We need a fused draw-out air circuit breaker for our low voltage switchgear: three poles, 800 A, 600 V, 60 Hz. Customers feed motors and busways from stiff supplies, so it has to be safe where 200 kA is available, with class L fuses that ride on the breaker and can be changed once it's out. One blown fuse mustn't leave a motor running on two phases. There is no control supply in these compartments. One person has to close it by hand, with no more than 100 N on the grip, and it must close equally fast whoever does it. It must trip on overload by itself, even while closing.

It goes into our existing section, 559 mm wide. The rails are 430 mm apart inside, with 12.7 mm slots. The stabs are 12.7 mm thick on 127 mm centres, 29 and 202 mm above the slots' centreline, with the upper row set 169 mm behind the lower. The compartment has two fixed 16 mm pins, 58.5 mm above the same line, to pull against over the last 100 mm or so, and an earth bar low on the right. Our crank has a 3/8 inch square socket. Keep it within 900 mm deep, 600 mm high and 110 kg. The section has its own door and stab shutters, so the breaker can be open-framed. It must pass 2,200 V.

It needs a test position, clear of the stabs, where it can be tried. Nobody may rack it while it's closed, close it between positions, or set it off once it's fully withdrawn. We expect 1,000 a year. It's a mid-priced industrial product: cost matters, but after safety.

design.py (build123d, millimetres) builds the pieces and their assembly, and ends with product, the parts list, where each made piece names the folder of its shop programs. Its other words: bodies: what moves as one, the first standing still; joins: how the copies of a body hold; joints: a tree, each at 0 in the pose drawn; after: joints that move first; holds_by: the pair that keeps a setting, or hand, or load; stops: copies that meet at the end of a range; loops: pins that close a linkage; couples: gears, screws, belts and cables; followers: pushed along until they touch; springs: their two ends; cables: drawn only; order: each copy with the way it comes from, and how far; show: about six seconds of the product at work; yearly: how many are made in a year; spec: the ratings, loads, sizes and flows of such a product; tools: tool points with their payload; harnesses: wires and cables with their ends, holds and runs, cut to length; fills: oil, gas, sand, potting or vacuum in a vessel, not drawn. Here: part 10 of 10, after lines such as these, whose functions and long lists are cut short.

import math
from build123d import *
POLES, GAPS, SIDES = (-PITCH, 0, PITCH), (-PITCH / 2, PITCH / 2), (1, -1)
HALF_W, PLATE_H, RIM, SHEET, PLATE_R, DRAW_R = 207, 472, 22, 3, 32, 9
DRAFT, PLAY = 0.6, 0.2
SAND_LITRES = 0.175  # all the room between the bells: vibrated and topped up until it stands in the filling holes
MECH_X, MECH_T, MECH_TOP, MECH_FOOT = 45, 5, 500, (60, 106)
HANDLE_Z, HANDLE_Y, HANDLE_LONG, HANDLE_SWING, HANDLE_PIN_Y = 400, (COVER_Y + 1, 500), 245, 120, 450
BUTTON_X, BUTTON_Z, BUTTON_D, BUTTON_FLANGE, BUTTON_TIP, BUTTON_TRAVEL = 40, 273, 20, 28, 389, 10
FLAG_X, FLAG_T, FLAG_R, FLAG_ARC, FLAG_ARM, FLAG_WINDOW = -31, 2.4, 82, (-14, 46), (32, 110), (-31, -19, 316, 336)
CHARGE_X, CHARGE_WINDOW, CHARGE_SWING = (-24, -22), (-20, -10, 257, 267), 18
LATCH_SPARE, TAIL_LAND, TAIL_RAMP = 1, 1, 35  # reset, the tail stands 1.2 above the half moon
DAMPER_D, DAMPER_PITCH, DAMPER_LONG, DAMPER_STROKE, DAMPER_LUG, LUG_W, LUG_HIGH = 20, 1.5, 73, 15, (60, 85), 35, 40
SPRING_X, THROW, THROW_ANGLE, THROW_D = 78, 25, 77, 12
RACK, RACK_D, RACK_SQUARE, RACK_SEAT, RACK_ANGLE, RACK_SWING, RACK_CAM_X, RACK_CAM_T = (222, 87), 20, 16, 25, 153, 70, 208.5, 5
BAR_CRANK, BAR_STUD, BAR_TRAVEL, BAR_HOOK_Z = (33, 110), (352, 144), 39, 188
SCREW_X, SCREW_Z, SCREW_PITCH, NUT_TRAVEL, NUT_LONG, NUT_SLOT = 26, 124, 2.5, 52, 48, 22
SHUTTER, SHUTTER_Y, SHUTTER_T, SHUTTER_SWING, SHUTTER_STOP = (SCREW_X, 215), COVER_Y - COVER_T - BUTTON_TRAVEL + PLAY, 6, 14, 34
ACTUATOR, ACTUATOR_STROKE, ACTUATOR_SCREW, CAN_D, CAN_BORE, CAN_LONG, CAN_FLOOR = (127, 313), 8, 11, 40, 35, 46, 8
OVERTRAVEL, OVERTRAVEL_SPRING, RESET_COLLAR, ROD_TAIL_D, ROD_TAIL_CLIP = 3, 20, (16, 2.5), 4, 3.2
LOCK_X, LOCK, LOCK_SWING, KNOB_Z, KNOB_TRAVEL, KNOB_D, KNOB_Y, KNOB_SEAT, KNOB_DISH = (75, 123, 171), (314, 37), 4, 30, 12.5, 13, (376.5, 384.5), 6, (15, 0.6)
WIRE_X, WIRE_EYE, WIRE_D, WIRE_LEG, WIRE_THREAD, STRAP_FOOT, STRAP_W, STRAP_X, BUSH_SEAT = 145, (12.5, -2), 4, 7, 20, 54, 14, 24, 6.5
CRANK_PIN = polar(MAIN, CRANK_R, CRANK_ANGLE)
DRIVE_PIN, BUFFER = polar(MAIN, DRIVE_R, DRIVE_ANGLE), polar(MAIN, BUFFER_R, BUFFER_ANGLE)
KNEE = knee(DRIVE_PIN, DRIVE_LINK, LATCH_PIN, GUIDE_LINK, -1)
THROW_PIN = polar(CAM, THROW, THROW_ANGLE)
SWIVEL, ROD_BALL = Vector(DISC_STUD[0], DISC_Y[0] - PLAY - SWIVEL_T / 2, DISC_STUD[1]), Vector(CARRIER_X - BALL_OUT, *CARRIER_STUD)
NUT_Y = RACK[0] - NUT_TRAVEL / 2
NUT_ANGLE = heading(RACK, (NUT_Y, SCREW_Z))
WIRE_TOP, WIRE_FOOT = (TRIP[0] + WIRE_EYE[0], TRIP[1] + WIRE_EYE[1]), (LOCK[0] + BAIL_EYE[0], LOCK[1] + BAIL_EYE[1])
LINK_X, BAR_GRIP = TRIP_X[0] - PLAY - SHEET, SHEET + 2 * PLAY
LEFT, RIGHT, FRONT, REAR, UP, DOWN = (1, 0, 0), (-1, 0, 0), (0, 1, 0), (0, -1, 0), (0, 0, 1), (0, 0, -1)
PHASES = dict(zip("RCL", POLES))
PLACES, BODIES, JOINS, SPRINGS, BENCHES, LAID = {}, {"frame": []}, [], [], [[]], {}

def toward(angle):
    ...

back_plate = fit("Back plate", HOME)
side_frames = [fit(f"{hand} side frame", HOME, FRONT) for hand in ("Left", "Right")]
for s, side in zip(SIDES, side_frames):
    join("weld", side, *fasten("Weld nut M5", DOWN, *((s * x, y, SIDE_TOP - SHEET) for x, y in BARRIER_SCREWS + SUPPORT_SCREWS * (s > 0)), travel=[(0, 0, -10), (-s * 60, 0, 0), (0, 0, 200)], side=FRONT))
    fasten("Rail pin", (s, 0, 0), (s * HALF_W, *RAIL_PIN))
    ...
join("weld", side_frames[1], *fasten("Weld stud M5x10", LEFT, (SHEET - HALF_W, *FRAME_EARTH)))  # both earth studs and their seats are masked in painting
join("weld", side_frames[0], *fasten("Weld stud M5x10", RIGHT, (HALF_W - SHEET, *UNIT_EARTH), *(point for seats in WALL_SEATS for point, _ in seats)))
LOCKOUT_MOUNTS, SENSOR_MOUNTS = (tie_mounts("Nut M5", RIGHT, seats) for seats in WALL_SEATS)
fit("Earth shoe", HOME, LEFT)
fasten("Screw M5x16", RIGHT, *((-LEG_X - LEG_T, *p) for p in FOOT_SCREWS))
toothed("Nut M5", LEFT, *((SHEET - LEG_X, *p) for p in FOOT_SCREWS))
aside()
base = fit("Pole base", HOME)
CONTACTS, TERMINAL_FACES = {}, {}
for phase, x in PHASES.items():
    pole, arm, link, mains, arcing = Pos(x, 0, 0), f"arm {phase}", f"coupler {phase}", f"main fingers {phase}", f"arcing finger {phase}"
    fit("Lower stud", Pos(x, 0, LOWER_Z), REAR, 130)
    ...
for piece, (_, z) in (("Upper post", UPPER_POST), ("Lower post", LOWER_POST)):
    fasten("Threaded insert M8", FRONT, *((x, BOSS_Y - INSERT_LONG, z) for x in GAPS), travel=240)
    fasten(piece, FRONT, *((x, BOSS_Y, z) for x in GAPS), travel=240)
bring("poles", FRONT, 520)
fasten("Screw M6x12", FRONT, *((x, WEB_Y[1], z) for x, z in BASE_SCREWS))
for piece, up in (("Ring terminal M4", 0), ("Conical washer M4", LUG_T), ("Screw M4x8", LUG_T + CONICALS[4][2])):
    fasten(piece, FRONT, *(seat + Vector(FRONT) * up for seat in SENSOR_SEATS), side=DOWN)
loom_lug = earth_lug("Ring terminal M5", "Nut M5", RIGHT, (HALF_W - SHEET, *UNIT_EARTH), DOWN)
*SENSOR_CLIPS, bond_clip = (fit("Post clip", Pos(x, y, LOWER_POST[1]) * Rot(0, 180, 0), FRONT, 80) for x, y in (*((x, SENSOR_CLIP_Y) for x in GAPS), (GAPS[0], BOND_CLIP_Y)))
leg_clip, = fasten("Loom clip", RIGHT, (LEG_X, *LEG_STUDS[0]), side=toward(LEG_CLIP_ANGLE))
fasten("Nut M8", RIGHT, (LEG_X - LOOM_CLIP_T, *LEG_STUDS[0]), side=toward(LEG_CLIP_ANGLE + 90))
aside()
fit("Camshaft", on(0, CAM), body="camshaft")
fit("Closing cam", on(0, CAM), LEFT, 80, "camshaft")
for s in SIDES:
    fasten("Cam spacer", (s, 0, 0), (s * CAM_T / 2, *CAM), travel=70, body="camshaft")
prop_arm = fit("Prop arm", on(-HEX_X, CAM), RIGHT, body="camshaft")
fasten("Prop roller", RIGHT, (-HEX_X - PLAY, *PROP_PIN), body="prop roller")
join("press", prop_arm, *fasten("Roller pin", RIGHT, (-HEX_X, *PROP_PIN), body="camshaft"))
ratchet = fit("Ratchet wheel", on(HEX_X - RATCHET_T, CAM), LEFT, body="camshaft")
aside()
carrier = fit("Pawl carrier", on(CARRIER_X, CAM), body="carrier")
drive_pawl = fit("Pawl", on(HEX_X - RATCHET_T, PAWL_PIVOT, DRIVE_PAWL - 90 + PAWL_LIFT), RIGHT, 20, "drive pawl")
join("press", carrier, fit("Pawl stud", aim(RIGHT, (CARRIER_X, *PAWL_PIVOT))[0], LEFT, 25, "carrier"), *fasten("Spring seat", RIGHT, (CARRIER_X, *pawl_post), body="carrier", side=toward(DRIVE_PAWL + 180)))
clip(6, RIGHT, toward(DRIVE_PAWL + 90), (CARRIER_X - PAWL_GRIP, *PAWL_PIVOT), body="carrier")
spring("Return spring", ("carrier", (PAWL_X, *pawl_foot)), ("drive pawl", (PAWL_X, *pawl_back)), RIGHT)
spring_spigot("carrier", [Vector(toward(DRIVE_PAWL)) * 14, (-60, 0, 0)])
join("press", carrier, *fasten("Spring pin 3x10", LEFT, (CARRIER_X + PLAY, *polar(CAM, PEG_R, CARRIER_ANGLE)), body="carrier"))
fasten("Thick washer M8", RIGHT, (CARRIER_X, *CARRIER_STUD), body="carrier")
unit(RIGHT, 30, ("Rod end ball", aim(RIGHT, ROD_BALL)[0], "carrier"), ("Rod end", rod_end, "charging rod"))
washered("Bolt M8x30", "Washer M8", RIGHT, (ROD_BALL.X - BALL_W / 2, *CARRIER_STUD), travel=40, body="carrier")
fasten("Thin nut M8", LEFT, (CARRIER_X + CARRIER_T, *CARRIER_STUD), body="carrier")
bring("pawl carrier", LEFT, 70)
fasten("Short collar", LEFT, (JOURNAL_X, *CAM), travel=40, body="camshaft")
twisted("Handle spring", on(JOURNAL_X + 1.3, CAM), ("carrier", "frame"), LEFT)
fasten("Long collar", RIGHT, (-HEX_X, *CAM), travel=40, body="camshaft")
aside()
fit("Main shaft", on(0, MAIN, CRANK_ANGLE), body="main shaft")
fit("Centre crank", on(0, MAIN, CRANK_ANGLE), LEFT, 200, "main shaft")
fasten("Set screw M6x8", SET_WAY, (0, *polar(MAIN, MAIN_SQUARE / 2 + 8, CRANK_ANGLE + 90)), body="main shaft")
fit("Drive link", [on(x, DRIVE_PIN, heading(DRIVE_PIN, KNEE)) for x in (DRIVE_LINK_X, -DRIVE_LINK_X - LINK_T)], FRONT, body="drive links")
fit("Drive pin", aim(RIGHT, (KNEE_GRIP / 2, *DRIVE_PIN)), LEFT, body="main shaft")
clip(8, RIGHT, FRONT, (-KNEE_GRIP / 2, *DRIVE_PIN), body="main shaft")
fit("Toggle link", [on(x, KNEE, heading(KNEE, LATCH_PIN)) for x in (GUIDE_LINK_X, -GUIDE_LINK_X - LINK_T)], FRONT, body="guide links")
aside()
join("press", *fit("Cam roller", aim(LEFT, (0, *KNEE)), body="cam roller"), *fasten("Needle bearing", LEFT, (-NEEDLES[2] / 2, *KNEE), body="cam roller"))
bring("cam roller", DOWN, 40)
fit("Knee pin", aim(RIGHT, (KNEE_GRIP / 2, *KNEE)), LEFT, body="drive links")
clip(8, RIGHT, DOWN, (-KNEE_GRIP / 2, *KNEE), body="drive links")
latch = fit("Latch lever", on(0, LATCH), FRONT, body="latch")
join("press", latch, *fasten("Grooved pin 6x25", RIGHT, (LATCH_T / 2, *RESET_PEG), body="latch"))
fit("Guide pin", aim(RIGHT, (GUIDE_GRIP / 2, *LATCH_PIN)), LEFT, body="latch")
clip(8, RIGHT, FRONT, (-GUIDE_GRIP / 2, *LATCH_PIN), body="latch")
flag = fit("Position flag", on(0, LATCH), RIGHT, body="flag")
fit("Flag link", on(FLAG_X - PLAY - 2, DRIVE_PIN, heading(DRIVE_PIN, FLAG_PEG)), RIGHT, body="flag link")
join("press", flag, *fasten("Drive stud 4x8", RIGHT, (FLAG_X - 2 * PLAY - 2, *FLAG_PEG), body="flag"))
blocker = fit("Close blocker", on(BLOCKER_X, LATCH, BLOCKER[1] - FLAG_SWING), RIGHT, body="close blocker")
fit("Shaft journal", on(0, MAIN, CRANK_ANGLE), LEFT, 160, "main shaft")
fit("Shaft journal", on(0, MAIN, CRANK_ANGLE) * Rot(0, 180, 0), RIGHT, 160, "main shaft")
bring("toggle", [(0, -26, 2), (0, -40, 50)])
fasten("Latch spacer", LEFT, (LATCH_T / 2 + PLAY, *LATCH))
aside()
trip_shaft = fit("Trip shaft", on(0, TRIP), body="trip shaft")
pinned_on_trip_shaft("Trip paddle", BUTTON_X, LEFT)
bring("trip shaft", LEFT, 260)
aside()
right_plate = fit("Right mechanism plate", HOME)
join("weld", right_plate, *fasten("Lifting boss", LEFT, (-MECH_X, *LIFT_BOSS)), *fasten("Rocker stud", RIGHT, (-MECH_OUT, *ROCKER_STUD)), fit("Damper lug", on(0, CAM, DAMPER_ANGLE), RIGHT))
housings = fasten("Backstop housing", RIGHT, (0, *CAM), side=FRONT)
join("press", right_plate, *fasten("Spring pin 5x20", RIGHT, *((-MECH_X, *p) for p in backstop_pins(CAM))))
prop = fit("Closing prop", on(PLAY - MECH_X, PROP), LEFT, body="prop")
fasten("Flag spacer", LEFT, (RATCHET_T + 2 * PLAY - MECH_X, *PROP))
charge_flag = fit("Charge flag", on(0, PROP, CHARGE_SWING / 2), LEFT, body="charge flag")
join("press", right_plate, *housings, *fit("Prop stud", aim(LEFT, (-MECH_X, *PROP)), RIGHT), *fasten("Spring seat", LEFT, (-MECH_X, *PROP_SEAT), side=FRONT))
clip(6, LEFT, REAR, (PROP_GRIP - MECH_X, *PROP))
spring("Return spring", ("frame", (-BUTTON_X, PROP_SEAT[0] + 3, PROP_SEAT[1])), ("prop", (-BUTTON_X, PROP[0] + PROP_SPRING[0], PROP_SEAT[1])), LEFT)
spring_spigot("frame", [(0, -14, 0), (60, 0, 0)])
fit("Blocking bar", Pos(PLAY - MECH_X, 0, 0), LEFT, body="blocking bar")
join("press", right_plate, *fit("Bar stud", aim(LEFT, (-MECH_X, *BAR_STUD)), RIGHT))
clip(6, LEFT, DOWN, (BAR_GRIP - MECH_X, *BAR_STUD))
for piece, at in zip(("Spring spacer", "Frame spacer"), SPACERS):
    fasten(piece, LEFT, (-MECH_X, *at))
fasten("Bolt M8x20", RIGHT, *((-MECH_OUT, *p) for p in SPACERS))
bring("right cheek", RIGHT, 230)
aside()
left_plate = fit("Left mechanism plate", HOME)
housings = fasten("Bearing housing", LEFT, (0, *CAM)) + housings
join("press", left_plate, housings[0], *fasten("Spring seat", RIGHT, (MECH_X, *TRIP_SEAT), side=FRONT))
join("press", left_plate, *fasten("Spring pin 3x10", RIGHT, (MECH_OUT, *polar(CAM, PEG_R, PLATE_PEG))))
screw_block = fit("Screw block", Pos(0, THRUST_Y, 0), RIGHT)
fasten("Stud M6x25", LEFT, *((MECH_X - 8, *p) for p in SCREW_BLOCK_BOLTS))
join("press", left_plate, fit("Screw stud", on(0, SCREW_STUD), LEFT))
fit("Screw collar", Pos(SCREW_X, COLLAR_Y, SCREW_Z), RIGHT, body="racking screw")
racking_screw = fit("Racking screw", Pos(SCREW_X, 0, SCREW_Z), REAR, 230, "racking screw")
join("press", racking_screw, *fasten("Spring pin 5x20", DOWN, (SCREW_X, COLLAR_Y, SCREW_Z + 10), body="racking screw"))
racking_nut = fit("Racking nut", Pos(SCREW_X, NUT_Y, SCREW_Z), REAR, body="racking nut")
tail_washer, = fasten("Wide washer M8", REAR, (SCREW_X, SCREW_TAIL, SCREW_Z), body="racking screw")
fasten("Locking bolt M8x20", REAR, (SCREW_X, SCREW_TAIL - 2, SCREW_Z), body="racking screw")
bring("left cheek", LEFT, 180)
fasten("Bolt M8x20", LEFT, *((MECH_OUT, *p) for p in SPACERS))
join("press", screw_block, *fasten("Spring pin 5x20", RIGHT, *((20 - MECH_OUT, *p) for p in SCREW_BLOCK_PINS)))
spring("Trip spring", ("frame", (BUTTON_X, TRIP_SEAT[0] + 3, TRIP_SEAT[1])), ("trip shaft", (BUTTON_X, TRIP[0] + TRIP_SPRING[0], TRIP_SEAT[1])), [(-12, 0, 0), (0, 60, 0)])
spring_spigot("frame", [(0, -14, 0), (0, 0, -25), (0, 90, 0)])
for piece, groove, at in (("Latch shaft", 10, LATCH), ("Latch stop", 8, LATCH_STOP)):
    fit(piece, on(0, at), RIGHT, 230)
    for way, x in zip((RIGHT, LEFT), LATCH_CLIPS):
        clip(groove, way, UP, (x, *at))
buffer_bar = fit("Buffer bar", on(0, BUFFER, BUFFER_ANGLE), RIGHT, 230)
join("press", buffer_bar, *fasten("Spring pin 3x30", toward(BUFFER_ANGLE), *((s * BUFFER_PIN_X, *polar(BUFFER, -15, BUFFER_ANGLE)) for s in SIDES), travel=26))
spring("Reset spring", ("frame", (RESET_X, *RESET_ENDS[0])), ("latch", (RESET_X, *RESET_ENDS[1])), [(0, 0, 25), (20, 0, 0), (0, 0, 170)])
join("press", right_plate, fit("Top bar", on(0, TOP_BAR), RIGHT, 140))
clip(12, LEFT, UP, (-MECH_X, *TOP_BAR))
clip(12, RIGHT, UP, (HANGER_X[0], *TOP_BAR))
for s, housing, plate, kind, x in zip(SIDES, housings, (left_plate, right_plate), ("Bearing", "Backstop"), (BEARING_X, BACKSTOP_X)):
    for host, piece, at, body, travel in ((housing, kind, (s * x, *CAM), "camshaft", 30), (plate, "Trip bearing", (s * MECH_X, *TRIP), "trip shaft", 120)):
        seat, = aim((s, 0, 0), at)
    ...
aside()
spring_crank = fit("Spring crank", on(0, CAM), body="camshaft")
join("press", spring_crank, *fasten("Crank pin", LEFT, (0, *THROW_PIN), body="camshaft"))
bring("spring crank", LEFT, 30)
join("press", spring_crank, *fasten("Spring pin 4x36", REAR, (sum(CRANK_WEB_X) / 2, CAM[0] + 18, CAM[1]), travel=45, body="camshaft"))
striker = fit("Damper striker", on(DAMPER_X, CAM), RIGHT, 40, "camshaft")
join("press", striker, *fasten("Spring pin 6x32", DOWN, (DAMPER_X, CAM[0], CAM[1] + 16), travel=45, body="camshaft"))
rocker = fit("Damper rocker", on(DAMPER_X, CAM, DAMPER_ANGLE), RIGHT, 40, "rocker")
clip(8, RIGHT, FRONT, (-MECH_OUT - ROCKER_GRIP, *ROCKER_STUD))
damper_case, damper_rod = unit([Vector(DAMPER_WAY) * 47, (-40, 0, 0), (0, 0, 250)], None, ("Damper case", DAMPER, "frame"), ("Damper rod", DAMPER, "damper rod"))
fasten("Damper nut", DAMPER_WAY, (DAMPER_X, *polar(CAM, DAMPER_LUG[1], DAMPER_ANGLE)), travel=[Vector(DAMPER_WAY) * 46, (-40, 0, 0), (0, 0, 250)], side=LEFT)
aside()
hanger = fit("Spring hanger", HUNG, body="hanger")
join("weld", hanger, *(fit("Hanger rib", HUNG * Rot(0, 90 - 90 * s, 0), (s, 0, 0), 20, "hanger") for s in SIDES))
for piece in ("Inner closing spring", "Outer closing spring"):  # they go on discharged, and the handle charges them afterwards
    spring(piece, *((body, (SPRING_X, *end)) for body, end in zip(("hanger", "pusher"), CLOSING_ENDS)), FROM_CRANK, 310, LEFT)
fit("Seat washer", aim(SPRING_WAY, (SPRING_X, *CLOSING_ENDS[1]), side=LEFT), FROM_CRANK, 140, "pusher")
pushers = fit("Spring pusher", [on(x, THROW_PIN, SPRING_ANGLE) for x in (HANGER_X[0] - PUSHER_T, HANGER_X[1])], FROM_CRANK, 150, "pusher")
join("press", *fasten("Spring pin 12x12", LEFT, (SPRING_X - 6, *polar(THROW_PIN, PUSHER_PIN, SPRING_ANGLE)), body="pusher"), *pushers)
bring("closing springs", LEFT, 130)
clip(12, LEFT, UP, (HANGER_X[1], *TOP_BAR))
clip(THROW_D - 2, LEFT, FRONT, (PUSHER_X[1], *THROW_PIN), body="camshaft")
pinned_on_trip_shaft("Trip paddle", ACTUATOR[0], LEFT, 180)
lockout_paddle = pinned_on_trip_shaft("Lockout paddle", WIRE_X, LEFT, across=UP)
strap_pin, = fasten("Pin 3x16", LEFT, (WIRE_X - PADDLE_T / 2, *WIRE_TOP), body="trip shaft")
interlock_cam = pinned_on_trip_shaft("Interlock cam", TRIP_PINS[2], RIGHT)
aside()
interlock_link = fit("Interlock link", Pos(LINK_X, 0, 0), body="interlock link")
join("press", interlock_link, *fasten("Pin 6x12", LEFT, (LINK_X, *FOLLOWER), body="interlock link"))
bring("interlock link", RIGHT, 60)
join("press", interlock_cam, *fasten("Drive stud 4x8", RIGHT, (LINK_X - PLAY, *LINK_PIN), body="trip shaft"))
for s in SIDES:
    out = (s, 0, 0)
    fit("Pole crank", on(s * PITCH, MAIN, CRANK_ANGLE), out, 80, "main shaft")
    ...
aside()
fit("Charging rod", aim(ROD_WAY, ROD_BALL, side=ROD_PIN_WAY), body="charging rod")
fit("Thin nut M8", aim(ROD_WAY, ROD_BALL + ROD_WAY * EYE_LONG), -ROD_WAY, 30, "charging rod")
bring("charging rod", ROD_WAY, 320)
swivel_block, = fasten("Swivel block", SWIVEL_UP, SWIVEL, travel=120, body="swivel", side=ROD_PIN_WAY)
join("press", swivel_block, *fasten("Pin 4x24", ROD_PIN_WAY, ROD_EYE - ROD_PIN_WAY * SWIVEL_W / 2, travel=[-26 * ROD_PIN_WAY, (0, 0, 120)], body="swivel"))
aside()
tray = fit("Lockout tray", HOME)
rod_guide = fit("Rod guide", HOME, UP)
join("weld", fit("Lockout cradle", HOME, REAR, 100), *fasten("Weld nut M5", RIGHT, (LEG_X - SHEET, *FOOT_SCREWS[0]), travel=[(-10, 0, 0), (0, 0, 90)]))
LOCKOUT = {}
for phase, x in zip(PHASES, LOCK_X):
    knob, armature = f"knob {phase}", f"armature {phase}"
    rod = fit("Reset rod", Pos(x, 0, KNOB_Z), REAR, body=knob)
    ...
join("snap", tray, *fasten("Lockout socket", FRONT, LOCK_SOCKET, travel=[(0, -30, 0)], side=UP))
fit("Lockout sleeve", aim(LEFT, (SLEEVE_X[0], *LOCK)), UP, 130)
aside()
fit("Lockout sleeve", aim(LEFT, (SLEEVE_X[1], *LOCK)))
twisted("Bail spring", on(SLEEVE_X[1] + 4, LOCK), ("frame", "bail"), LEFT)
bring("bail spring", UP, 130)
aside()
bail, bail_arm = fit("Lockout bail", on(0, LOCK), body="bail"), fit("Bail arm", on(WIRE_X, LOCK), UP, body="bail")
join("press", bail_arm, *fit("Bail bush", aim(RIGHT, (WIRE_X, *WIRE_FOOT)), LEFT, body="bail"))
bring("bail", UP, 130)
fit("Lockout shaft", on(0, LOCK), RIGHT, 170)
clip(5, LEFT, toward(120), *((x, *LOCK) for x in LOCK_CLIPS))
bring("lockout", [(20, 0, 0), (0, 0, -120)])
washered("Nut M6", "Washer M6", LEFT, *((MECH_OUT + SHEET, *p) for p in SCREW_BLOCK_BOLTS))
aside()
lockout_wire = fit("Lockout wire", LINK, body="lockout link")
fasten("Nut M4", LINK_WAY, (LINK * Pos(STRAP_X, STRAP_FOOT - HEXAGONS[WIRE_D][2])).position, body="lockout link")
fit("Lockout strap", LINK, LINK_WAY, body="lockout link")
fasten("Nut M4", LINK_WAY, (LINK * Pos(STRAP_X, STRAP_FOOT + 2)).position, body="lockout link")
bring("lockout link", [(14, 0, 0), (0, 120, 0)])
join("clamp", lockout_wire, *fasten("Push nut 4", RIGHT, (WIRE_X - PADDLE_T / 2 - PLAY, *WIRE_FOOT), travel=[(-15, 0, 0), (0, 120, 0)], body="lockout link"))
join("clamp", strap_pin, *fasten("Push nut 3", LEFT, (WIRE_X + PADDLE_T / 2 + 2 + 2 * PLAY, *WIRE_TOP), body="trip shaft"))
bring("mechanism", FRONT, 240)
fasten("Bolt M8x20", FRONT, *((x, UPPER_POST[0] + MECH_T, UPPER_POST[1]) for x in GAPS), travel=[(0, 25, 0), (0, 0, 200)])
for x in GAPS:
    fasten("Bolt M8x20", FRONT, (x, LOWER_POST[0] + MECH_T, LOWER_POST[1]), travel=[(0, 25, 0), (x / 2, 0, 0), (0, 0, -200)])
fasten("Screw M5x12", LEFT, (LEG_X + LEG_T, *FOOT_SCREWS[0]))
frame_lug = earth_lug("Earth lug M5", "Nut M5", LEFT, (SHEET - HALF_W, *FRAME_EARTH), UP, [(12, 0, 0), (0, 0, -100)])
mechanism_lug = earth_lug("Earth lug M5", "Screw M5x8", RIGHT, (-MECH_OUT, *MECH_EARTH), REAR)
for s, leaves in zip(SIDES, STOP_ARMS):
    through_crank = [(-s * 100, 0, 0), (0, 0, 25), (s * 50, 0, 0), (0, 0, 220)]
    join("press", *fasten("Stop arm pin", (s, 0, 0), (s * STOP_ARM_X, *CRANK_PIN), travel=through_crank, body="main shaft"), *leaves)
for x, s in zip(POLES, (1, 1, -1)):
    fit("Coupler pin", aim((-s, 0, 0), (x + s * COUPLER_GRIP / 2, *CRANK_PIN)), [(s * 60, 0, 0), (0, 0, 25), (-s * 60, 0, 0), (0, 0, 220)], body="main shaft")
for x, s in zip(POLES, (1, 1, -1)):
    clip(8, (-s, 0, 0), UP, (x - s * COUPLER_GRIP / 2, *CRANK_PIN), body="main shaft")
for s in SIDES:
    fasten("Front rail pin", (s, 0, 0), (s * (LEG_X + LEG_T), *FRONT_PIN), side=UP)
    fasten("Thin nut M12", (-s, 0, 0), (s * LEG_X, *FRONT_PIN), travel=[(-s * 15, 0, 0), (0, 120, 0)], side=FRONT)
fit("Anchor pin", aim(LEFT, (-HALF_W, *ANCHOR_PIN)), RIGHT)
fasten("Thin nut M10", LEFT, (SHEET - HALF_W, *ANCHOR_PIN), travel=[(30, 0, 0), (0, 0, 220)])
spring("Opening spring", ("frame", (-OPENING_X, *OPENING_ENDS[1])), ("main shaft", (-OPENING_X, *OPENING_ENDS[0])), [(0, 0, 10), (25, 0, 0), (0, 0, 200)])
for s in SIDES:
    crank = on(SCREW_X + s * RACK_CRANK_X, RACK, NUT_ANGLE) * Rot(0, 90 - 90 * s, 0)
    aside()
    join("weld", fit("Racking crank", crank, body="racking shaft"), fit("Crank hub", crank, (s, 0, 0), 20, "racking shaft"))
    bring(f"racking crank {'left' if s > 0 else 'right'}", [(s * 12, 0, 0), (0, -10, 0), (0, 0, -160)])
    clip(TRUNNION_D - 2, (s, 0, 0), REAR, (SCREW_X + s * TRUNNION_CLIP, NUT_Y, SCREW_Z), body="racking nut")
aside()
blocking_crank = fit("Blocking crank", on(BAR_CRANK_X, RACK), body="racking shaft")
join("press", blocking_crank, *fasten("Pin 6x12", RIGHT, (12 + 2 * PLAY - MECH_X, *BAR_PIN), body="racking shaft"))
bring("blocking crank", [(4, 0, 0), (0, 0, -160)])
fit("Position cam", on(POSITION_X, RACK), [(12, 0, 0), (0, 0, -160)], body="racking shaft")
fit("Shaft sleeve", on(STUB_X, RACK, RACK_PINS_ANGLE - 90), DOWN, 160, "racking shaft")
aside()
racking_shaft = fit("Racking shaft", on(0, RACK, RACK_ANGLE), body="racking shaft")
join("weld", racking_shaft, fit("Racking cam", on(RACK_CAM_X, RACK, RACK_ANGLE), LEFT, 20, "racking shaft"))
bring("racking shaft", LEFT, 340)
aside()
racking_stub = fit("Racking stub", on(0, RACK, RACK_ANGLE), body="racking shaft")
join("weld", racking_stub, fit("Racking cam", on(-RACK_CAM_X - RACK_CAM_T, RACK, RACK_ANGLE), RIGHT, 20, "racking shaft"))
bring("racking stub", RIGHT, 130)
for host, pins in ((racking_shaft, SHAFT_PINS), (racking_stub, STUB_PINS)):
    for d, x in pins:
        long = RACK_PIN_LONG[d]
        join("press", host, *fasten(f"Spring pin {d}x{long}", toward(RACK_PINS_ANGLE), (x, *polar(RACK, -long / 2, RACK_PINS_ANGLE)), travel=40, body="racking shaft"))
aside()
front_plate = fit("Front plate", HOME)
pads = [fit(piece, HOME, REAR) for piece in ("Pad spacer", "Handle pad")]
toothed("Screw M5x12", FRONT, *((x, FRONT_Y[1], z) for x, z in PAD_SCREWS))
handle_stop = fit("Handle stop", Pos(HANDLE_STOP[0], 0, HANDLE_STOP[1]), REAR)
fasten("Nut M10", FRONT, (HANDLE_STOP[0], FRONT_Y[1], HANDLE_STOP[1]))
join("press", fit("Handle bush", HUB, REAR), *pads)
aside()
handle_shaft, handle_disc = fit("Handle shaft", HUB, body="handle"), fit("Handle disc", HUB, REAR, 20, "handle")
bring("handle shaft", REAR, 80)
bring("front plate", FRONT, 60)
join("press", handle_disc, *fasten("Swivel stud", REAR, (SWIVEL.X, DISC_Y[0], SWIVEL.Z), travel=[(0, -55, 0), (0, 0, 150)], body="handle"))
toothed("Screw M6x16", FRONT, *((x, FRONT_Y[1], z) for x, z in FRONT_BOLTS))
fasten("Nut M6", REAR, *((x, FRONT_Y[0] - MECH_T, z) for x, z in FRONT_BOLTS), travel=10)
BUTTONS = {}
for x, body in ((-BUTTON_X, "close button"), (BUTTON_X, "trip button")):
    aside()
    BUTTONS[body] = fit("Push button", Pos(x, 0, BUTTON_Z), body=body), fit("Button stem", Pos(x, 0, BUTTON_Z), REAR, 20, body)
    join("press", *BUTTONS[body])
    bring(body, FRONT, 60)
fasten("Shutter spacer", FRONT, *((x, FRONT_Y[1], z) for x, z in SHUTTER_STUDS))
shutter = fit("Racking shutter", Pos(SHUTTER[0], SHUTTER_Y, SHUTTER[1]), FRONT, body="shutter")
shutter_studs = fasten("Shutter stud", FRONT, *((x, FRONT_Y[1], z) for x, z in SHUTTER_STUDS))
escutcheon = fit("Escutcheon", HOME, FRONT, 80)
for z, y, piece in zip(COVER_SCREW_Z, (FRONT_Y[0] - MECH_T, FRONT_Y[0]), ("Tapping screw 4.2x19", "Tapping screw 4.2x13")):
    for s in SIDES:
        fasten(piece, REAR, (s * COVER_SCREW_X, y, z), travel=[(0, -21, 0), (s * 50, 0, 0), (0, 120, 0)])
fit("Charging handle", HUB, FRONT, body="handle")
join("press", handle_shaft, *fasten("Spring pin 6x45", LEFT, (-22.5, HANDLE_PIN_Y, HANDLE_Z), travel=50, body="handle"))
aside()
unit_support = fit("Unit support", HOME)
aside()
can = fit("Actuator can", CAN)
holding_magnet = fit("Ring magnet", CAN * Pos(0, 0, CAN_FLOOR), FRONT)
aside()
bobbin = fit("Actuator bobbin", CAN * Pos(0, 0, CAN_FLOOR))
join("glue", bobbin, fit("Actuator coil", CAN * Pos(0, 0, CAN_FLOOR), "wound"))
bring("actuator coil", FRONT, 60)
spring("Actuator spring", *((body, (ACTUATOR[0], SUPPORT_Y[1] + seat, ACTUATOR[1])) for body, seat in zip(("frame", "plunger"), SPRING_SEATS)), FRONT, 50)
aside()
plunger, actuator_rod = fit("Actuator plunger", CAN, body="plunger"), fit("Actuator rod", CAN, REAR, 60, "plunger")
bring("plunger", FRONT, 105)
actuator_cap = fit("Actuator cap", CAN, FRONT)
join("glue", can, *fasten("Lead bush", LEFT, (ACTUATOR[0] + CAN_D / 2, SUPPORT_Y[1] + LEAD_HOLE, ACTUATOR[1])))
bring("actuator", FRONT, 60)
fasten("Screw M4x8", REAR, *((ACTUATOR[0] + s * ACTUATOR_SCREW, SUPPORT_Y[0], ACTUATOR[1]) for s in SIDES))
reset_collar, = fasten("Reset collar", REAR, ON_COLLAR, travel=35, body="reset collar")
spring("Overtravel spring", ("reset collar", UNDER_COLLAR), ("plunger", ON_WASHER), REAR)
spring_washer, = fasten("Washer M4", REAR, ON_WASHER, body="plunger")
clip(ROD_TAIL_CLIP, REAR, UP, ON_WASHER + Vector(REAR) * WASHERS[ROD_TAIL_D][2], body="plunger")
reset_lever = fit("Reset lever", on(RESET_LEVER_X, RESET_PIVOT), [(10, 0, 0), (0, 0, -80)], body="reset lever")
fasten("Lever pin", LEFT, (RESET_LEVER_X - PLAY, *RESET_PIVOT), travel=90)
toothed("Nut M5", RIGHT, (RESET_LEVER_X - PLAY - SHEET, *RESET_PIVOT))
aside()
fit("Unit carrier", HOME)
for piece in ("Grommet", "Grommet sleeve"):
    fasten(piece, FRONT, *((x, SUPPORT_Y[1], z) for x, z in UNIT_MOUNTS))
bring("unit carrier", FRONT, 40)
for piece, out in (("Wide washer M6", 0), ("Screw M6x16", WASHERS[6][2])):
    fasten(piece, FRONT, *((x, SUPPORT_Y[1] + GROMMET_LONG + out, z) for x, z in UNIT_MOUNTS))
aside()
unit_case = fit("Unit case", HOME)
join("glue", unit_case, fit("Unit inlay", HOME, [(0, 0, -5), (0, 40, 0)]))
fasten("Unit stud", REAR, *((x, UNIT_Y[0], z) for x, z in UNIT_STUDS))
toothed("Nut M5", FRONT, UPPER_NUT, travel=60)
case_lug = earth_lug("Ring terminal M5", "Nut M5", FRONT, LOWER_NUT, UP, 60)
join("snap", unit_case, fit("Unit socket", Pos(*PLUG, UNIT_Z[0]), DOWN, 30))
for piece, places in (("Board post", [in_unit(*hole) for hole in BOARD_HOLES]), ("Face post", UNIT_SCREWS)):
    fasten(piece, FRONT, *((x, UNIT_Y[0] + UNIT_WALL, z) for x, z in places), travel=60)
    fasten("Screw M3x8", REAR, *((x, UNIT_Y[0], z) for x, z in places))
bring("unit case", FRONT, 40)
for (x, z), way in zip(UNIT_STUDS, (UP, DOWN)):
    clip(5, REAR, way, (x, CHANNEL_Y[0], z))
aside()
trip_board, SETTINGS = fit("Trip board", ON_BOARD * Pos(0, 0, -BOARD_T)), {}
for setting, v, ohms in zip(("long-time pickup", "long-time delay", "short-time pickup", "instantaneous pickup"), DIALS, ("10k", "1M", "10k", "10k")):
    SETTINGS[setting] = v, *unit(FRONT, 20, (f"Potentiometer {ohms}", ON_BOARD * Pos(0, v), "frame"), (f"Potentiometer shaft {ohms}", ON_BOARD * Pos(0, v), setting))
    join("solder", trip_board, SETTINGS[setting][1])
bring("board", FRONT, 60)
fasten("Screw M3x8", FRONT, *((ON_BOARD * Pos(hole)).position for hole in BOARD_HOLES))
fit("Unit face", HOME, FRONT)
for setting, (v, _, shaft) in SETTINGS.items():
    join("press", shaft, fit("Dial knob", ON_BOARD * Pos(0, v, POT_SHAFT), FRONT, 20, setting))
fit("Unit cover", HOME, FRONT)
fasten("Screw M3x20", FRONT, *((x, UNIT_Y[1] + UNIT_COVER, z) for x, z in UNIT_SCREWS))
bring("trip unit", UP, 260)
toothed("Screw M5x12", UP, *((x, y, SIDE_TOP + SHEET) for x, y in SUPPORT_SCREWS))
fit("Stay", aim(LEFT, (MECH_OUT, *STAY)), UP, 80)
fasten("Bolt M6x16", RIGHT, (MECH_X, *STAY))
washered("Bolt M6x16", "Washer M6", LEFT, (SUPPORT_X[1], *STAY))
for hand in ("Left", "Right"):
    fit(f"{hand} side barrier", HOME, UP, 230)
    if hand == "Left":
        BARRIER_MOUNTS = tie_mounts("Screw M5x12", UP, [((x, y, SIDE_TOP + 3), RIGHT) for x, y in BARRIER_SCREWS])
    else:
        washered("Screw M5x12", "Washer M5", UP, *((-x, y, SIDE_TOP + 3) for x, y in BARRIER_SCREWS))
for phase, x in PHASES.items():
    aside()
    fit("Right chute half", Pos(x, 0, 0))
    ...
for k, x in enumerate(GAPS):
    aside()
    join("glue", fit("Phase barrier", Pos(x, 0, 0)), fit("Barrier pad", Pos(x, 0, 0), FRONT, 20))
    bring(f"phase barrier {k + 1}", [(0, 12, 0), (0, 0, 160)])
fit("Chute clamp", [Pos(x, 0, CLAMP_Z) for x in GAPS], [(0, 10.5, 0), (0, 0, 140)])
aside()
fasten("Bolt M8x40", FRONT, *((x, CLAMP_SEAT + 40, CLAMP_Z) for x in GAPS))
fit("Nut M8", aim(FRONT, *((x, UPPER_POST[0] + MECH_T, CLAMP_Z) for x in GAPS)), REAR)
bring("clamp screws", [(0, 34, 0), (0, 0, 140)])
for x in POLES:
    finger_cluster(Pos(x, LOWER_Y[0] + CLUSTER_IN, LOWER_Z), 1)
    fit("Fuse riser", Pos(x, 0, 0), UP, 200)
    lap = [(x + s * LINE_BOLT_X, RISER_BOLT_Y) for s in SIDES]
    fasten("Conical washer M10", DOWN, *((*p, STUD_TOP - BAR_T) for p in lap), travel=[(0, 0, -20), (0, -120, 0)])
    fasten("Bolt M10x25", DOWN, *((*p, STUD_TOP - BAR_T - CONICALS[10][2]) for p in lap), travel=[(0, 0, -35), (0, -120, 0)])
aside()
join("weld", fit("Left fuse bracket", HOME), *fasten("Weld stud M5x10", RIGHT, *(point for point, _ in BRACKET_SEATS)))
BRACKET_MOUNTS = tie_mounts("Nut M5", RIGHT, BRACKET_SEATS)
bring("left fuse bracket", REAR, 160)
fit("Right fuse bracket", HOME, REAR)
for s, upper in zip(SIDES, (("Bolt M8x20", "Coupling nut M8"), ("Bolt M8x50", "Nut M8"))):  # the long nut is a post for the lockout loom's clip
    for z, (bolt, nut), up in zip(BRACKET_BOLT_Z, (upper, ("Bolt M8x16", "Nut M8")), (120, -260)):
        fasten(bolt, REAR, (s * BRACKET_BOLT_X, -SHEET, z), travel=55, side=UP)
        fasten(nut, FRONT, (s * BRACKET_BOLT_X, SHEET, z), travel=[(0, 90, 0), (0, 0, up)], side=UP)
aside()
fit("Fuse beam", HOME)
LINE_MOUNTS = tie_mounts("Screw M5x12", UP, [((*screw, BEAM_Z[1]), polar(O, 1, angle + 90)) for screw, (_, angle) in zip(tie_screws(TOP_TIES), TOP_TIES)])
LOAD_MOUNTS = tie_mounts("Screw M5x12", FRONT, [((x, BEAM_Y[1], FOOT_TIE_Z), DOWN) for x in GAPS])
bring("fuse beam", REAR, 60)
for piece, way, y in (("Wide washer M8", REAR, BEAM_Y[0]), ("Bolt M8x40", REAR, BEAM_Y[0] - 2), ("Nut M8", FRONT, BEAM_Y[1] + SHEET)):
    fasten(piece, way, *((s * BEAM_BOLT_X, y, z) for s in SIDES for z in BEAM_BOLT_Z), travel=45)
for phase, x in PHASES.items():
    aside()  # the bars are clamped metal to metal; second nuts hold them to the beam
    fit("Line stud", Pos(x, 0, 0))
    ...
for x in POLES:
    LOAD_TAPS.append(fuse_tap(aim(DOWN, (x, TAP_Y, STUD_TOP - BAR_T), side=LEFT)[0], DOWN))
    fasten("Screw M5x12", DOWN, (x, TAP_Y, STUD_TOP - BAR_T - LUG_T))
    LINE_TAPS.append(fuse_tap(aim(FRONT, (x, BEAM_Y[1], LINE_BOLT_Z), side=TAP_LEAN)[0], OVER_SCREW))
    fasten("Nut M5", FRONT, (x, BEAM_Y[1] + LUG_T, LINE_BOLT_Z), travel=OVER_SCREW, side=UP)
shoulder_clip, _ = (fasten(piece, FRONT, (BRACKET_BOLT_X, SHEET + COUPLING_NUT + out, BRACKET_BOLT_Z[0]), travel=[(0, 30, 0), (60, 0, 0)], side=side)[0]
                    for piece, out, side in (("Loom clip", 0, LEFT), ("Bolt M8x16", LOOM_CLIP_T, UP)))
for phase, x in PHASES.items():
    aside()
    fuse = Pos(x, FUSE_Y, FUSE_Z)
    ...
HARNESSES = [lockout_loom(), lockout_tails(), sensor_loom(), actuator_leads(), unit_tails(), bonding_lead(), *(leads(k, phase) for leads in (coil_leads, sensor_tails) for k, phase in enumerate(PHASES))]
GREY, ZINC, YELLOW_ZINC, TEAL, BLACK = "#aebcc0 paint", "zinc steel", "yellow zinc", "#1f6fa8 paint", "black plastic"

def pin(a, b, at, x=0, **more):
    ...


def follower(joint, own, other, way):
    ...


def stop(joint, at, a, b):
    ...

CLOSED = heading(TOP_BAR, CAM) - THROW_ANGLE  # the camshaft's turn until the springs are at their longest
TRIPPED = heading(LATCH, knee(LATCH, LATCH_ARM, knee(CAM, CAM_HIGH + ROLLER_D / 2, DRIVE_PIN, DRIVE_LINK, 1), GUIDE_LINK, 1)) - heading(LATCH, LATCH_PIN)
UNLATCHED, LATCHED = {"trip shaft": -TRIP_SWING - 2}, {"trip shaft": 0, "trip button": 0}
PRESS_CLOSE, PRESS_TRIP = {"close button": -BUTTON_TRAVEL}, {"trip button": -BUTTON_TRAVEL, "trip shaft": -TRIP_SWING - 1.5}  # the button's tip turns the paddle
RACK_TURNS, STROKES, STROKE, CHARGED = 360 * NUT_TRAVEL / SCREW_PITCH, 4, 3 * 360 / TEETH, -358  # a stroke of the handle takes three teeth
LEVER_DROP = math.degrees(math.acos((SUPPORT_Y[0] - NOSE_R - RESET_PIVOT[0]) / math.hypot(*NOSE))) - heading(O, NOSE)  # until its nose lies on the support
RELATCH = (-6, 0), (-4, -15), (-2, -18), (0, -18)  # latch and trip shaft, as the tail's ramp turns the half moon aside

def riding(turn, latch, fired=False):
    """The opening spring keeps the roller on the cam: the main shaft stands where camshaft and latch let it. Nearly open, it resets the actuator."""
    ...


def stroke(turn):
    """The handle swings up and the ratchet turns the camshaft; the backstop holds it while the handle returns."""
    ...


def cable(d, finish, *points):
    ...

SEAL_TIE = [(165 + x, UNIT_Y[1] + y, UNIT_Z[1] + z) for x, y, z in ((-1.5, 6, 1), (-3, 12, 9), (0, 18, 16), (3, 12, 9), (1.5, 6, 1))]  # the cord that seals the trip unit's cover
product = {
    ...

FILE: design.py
    "loops": [
        {"between": ["charging rod", "carrier"], "type": "ball", "at": ROD_BALL, "axis": LEFT},
        pin("pusher", "camshaft", THROW_PIN, SPRING_X),
        pin("drive links", "guide links", KNEE),
        pin("flag link", "main shaft", DRIVE_PIN, FLAG_X - PLAY - 1),
        pin("lockout link", "trip shaft", WIRE_TOP, WIRE_X),
        pin("racking shaft", "racking nut", (NUT_Y, SCREW_Z), SCREW_X, type="slot", along=toward(NUT_ANGLE)),
        pin("interlock link", "racking shaft", RACK, LINK_X + SHEET / 2, type="slot", along=UP),
        pin("blocking bar", "frame", BAR_STUD, PLAY + SHEET / 2 - MECH_X, type="slot", along=FRONT),
        *(pin(f"coupler {phase}", "main shaft", CRANK_PIN, x) for phase, x in PHASES.items()),
    ],
    "couples": [{"follows": "racking nut", "drive": "racking screw", "ratio": SCREW_PITCH / 360, "between": [racking_nut, racking_screw]}],
    "followers": [
        follower("prop", prop, BUTTONS["close button"][1], -1),
        follower("rocker", rocker, striker, 1),
        follower("damper rod", damper_rod, rocker, -1),
        follower("charge flag", charge_flag, prop_arm, -1),
        follower("close blocker", blocker, flag, 1),
        follower("drive pawl", drive_pawl, ratchet, -1),
        follower("reset lever", reset_lever, "Spring pin 6x50-1", -1),
        follower("reset collar", reset_collar, reset_lever, 1),
        *(follower(f"main fingers {phase}", c["main"][1], c["moving"][0], 1) for phase, c in CONTACTS.items()),
        *(follower(f"arcing finger {phase}", c["arcing"][1], c["moving"][1], -1) for phase, c in CONTACTS.items()),
        *(follower(f"knob {phase}", c["rod"], c["catch"], 1) for phase, c in LOCKOUT.items()),
    ],
    "stops": [
        *(stop("handle", at, handle_disc, handle_stop) for at in (0, HANDLE_SWING)),
        *(stop(joint, at, button, other) for joint, (button, _) in BUTTONS.items() for at, other in ((0, escutcheon), (-BUTTON_TRAVEL, front_plate))),
        *(stop("shutter", at, shutter, shutter_studs[1]) for at in (0, SHUTTER_SWING)),
        stop("charge flag", -CHARGE_SWING, charge_flag, front_plate),
        stop("main shaft", 0, leaves[0], buffer),
        stop("latch", 0, latch, "Latch stop-1"),
        stop("damper rod", DAMPER_STROKE, damper_rod, damper_case),
        stop("plunger", 0, plunger, holding_magnet),
        stop("plunger", ACTUATOR_STROKE, plunger, actuator_cap),
        stop("reset lever", LEVER_DROP, reset_lever, unit_support),
        stop("reset collar", OVERTRAVEL, reset_collar, actuator_rod),
        stop("reset collar", -OVERTRAVEL, reset_collar, spring_washer),
        stop("racking nut", 0, racking_nut, tail_washer),
        stop("racking nut", NUT_TRAVEL, racking_nut, screw_block),
        *(stop(f"armature {phase}", 0, c["catch"], c["rod"]) for phase, c in LOCKOUT.items()),
        *(stop(f"knob {phase}", KNOB_TRAVEL, c["rod"], rod_guide) for phase, c in LOCKOUT.items()),
    ],
    "springs": SPRINGS,
    "fills": [{"in": f"{vessel}-{k + 1}", "of": fill, "litres": litres} for vessel, fill, litres in (("Fuse tube", "sand", SAND_LITRES), ("Sensor case", "potting", 0.025)) for k in range(len(POLES))],
    "harnesses": HARNESSES,
    "cables": [cable(1.5, BLACK, *SEAL_TIE)],
    "order": BENCHES[0],
    "show": [
        {"move": {**PRESS_TRIP, "main shaft": 0, "latch": 0}, "seconds": 0.2},
        {"move": {"shutter": SHUTTER_SWING}, "seconds": 0.2},
        {"move": {"racking screw": RACK_TURNS}, "seconds": 1},
        {"move": {"shutter": 0}, "seconds": 0.2},
        {"move": {**LATCHED, **PRESS_CLOSE}, "seconds": 0.3},
        *(riding(turn, -LATCH_SPARE) for turn in range(-5, -45, -5)),
        {"move": {"close button": 0}, "seconds": 0.04},
        *(riding(turn, -LATCH_SPARE) for turn in range(-45, -170, -5)),
        {"move": {"camshaft": CLOSED}, "seconds": 0.4},
        {"move": {"plunger": ACTUATOR_STROKE, **UNLATCHED}, "seconds": 0.15},
        *(riding(CLOSED, TRIPPED * k / 10, True) for k in range(1, 11)),
        {"move": LATCHED, "seconds": 0.1},
        *(move for k in range(1, STROKES + 1) for move in stroke(CHARGED + (STROKES - k) * STROKE)),
        {"move": {"camshaft": -360}, "seconds": 0.05},
        *({"move": {"latch": latch, "trip shaft": moon, "main shaft": 0}, "seconds": 0.08, "steady": True} for latch, moon in RELATCH),
        {"move": LATCHED, "seconds": 0.2},
    ],
    "spec": {
        "grams": 95000,
        "volts": 600, "amps": 800, "hz": 60, "ka": 200, "bil_kv": 8, "watts_lost": 330, "cooling": "AN", "ip": "IP00",
        "mates": [*([f"Fuse blade-{2 * k + 1}", "class L 800 A fuse blade"] for k in range(len(POLES))), ["Disconnect finger-1", "stab 12.7"], ["Disconnect finger-13", "stab 12.7"],
                  *([f"{piece}-{k}", "rail slot 12.7"] for piece in ("Rail pin", "Front rail pin") for k in (1, 2)), ["Racking cam-1", "racking pin 16"], ["Racking screw-1", "square drive 3/8"], ["Earth shoe-1", "earth bar"]],
        "swap": {"pull": FRONT, "grip": "Escutcheon-1", "release": "racking screw", "live": False, "tools": True},
        "work": [{"drive": "racking screw", "by": "arm", "out": "racking shaft", "travel": RACK_SWING, "newtons": 80000}],
        "loads": [{"joint": "handle", "newtons": 200}, {"joint": "racking screw", "newton_metres": 20}],
    },
}
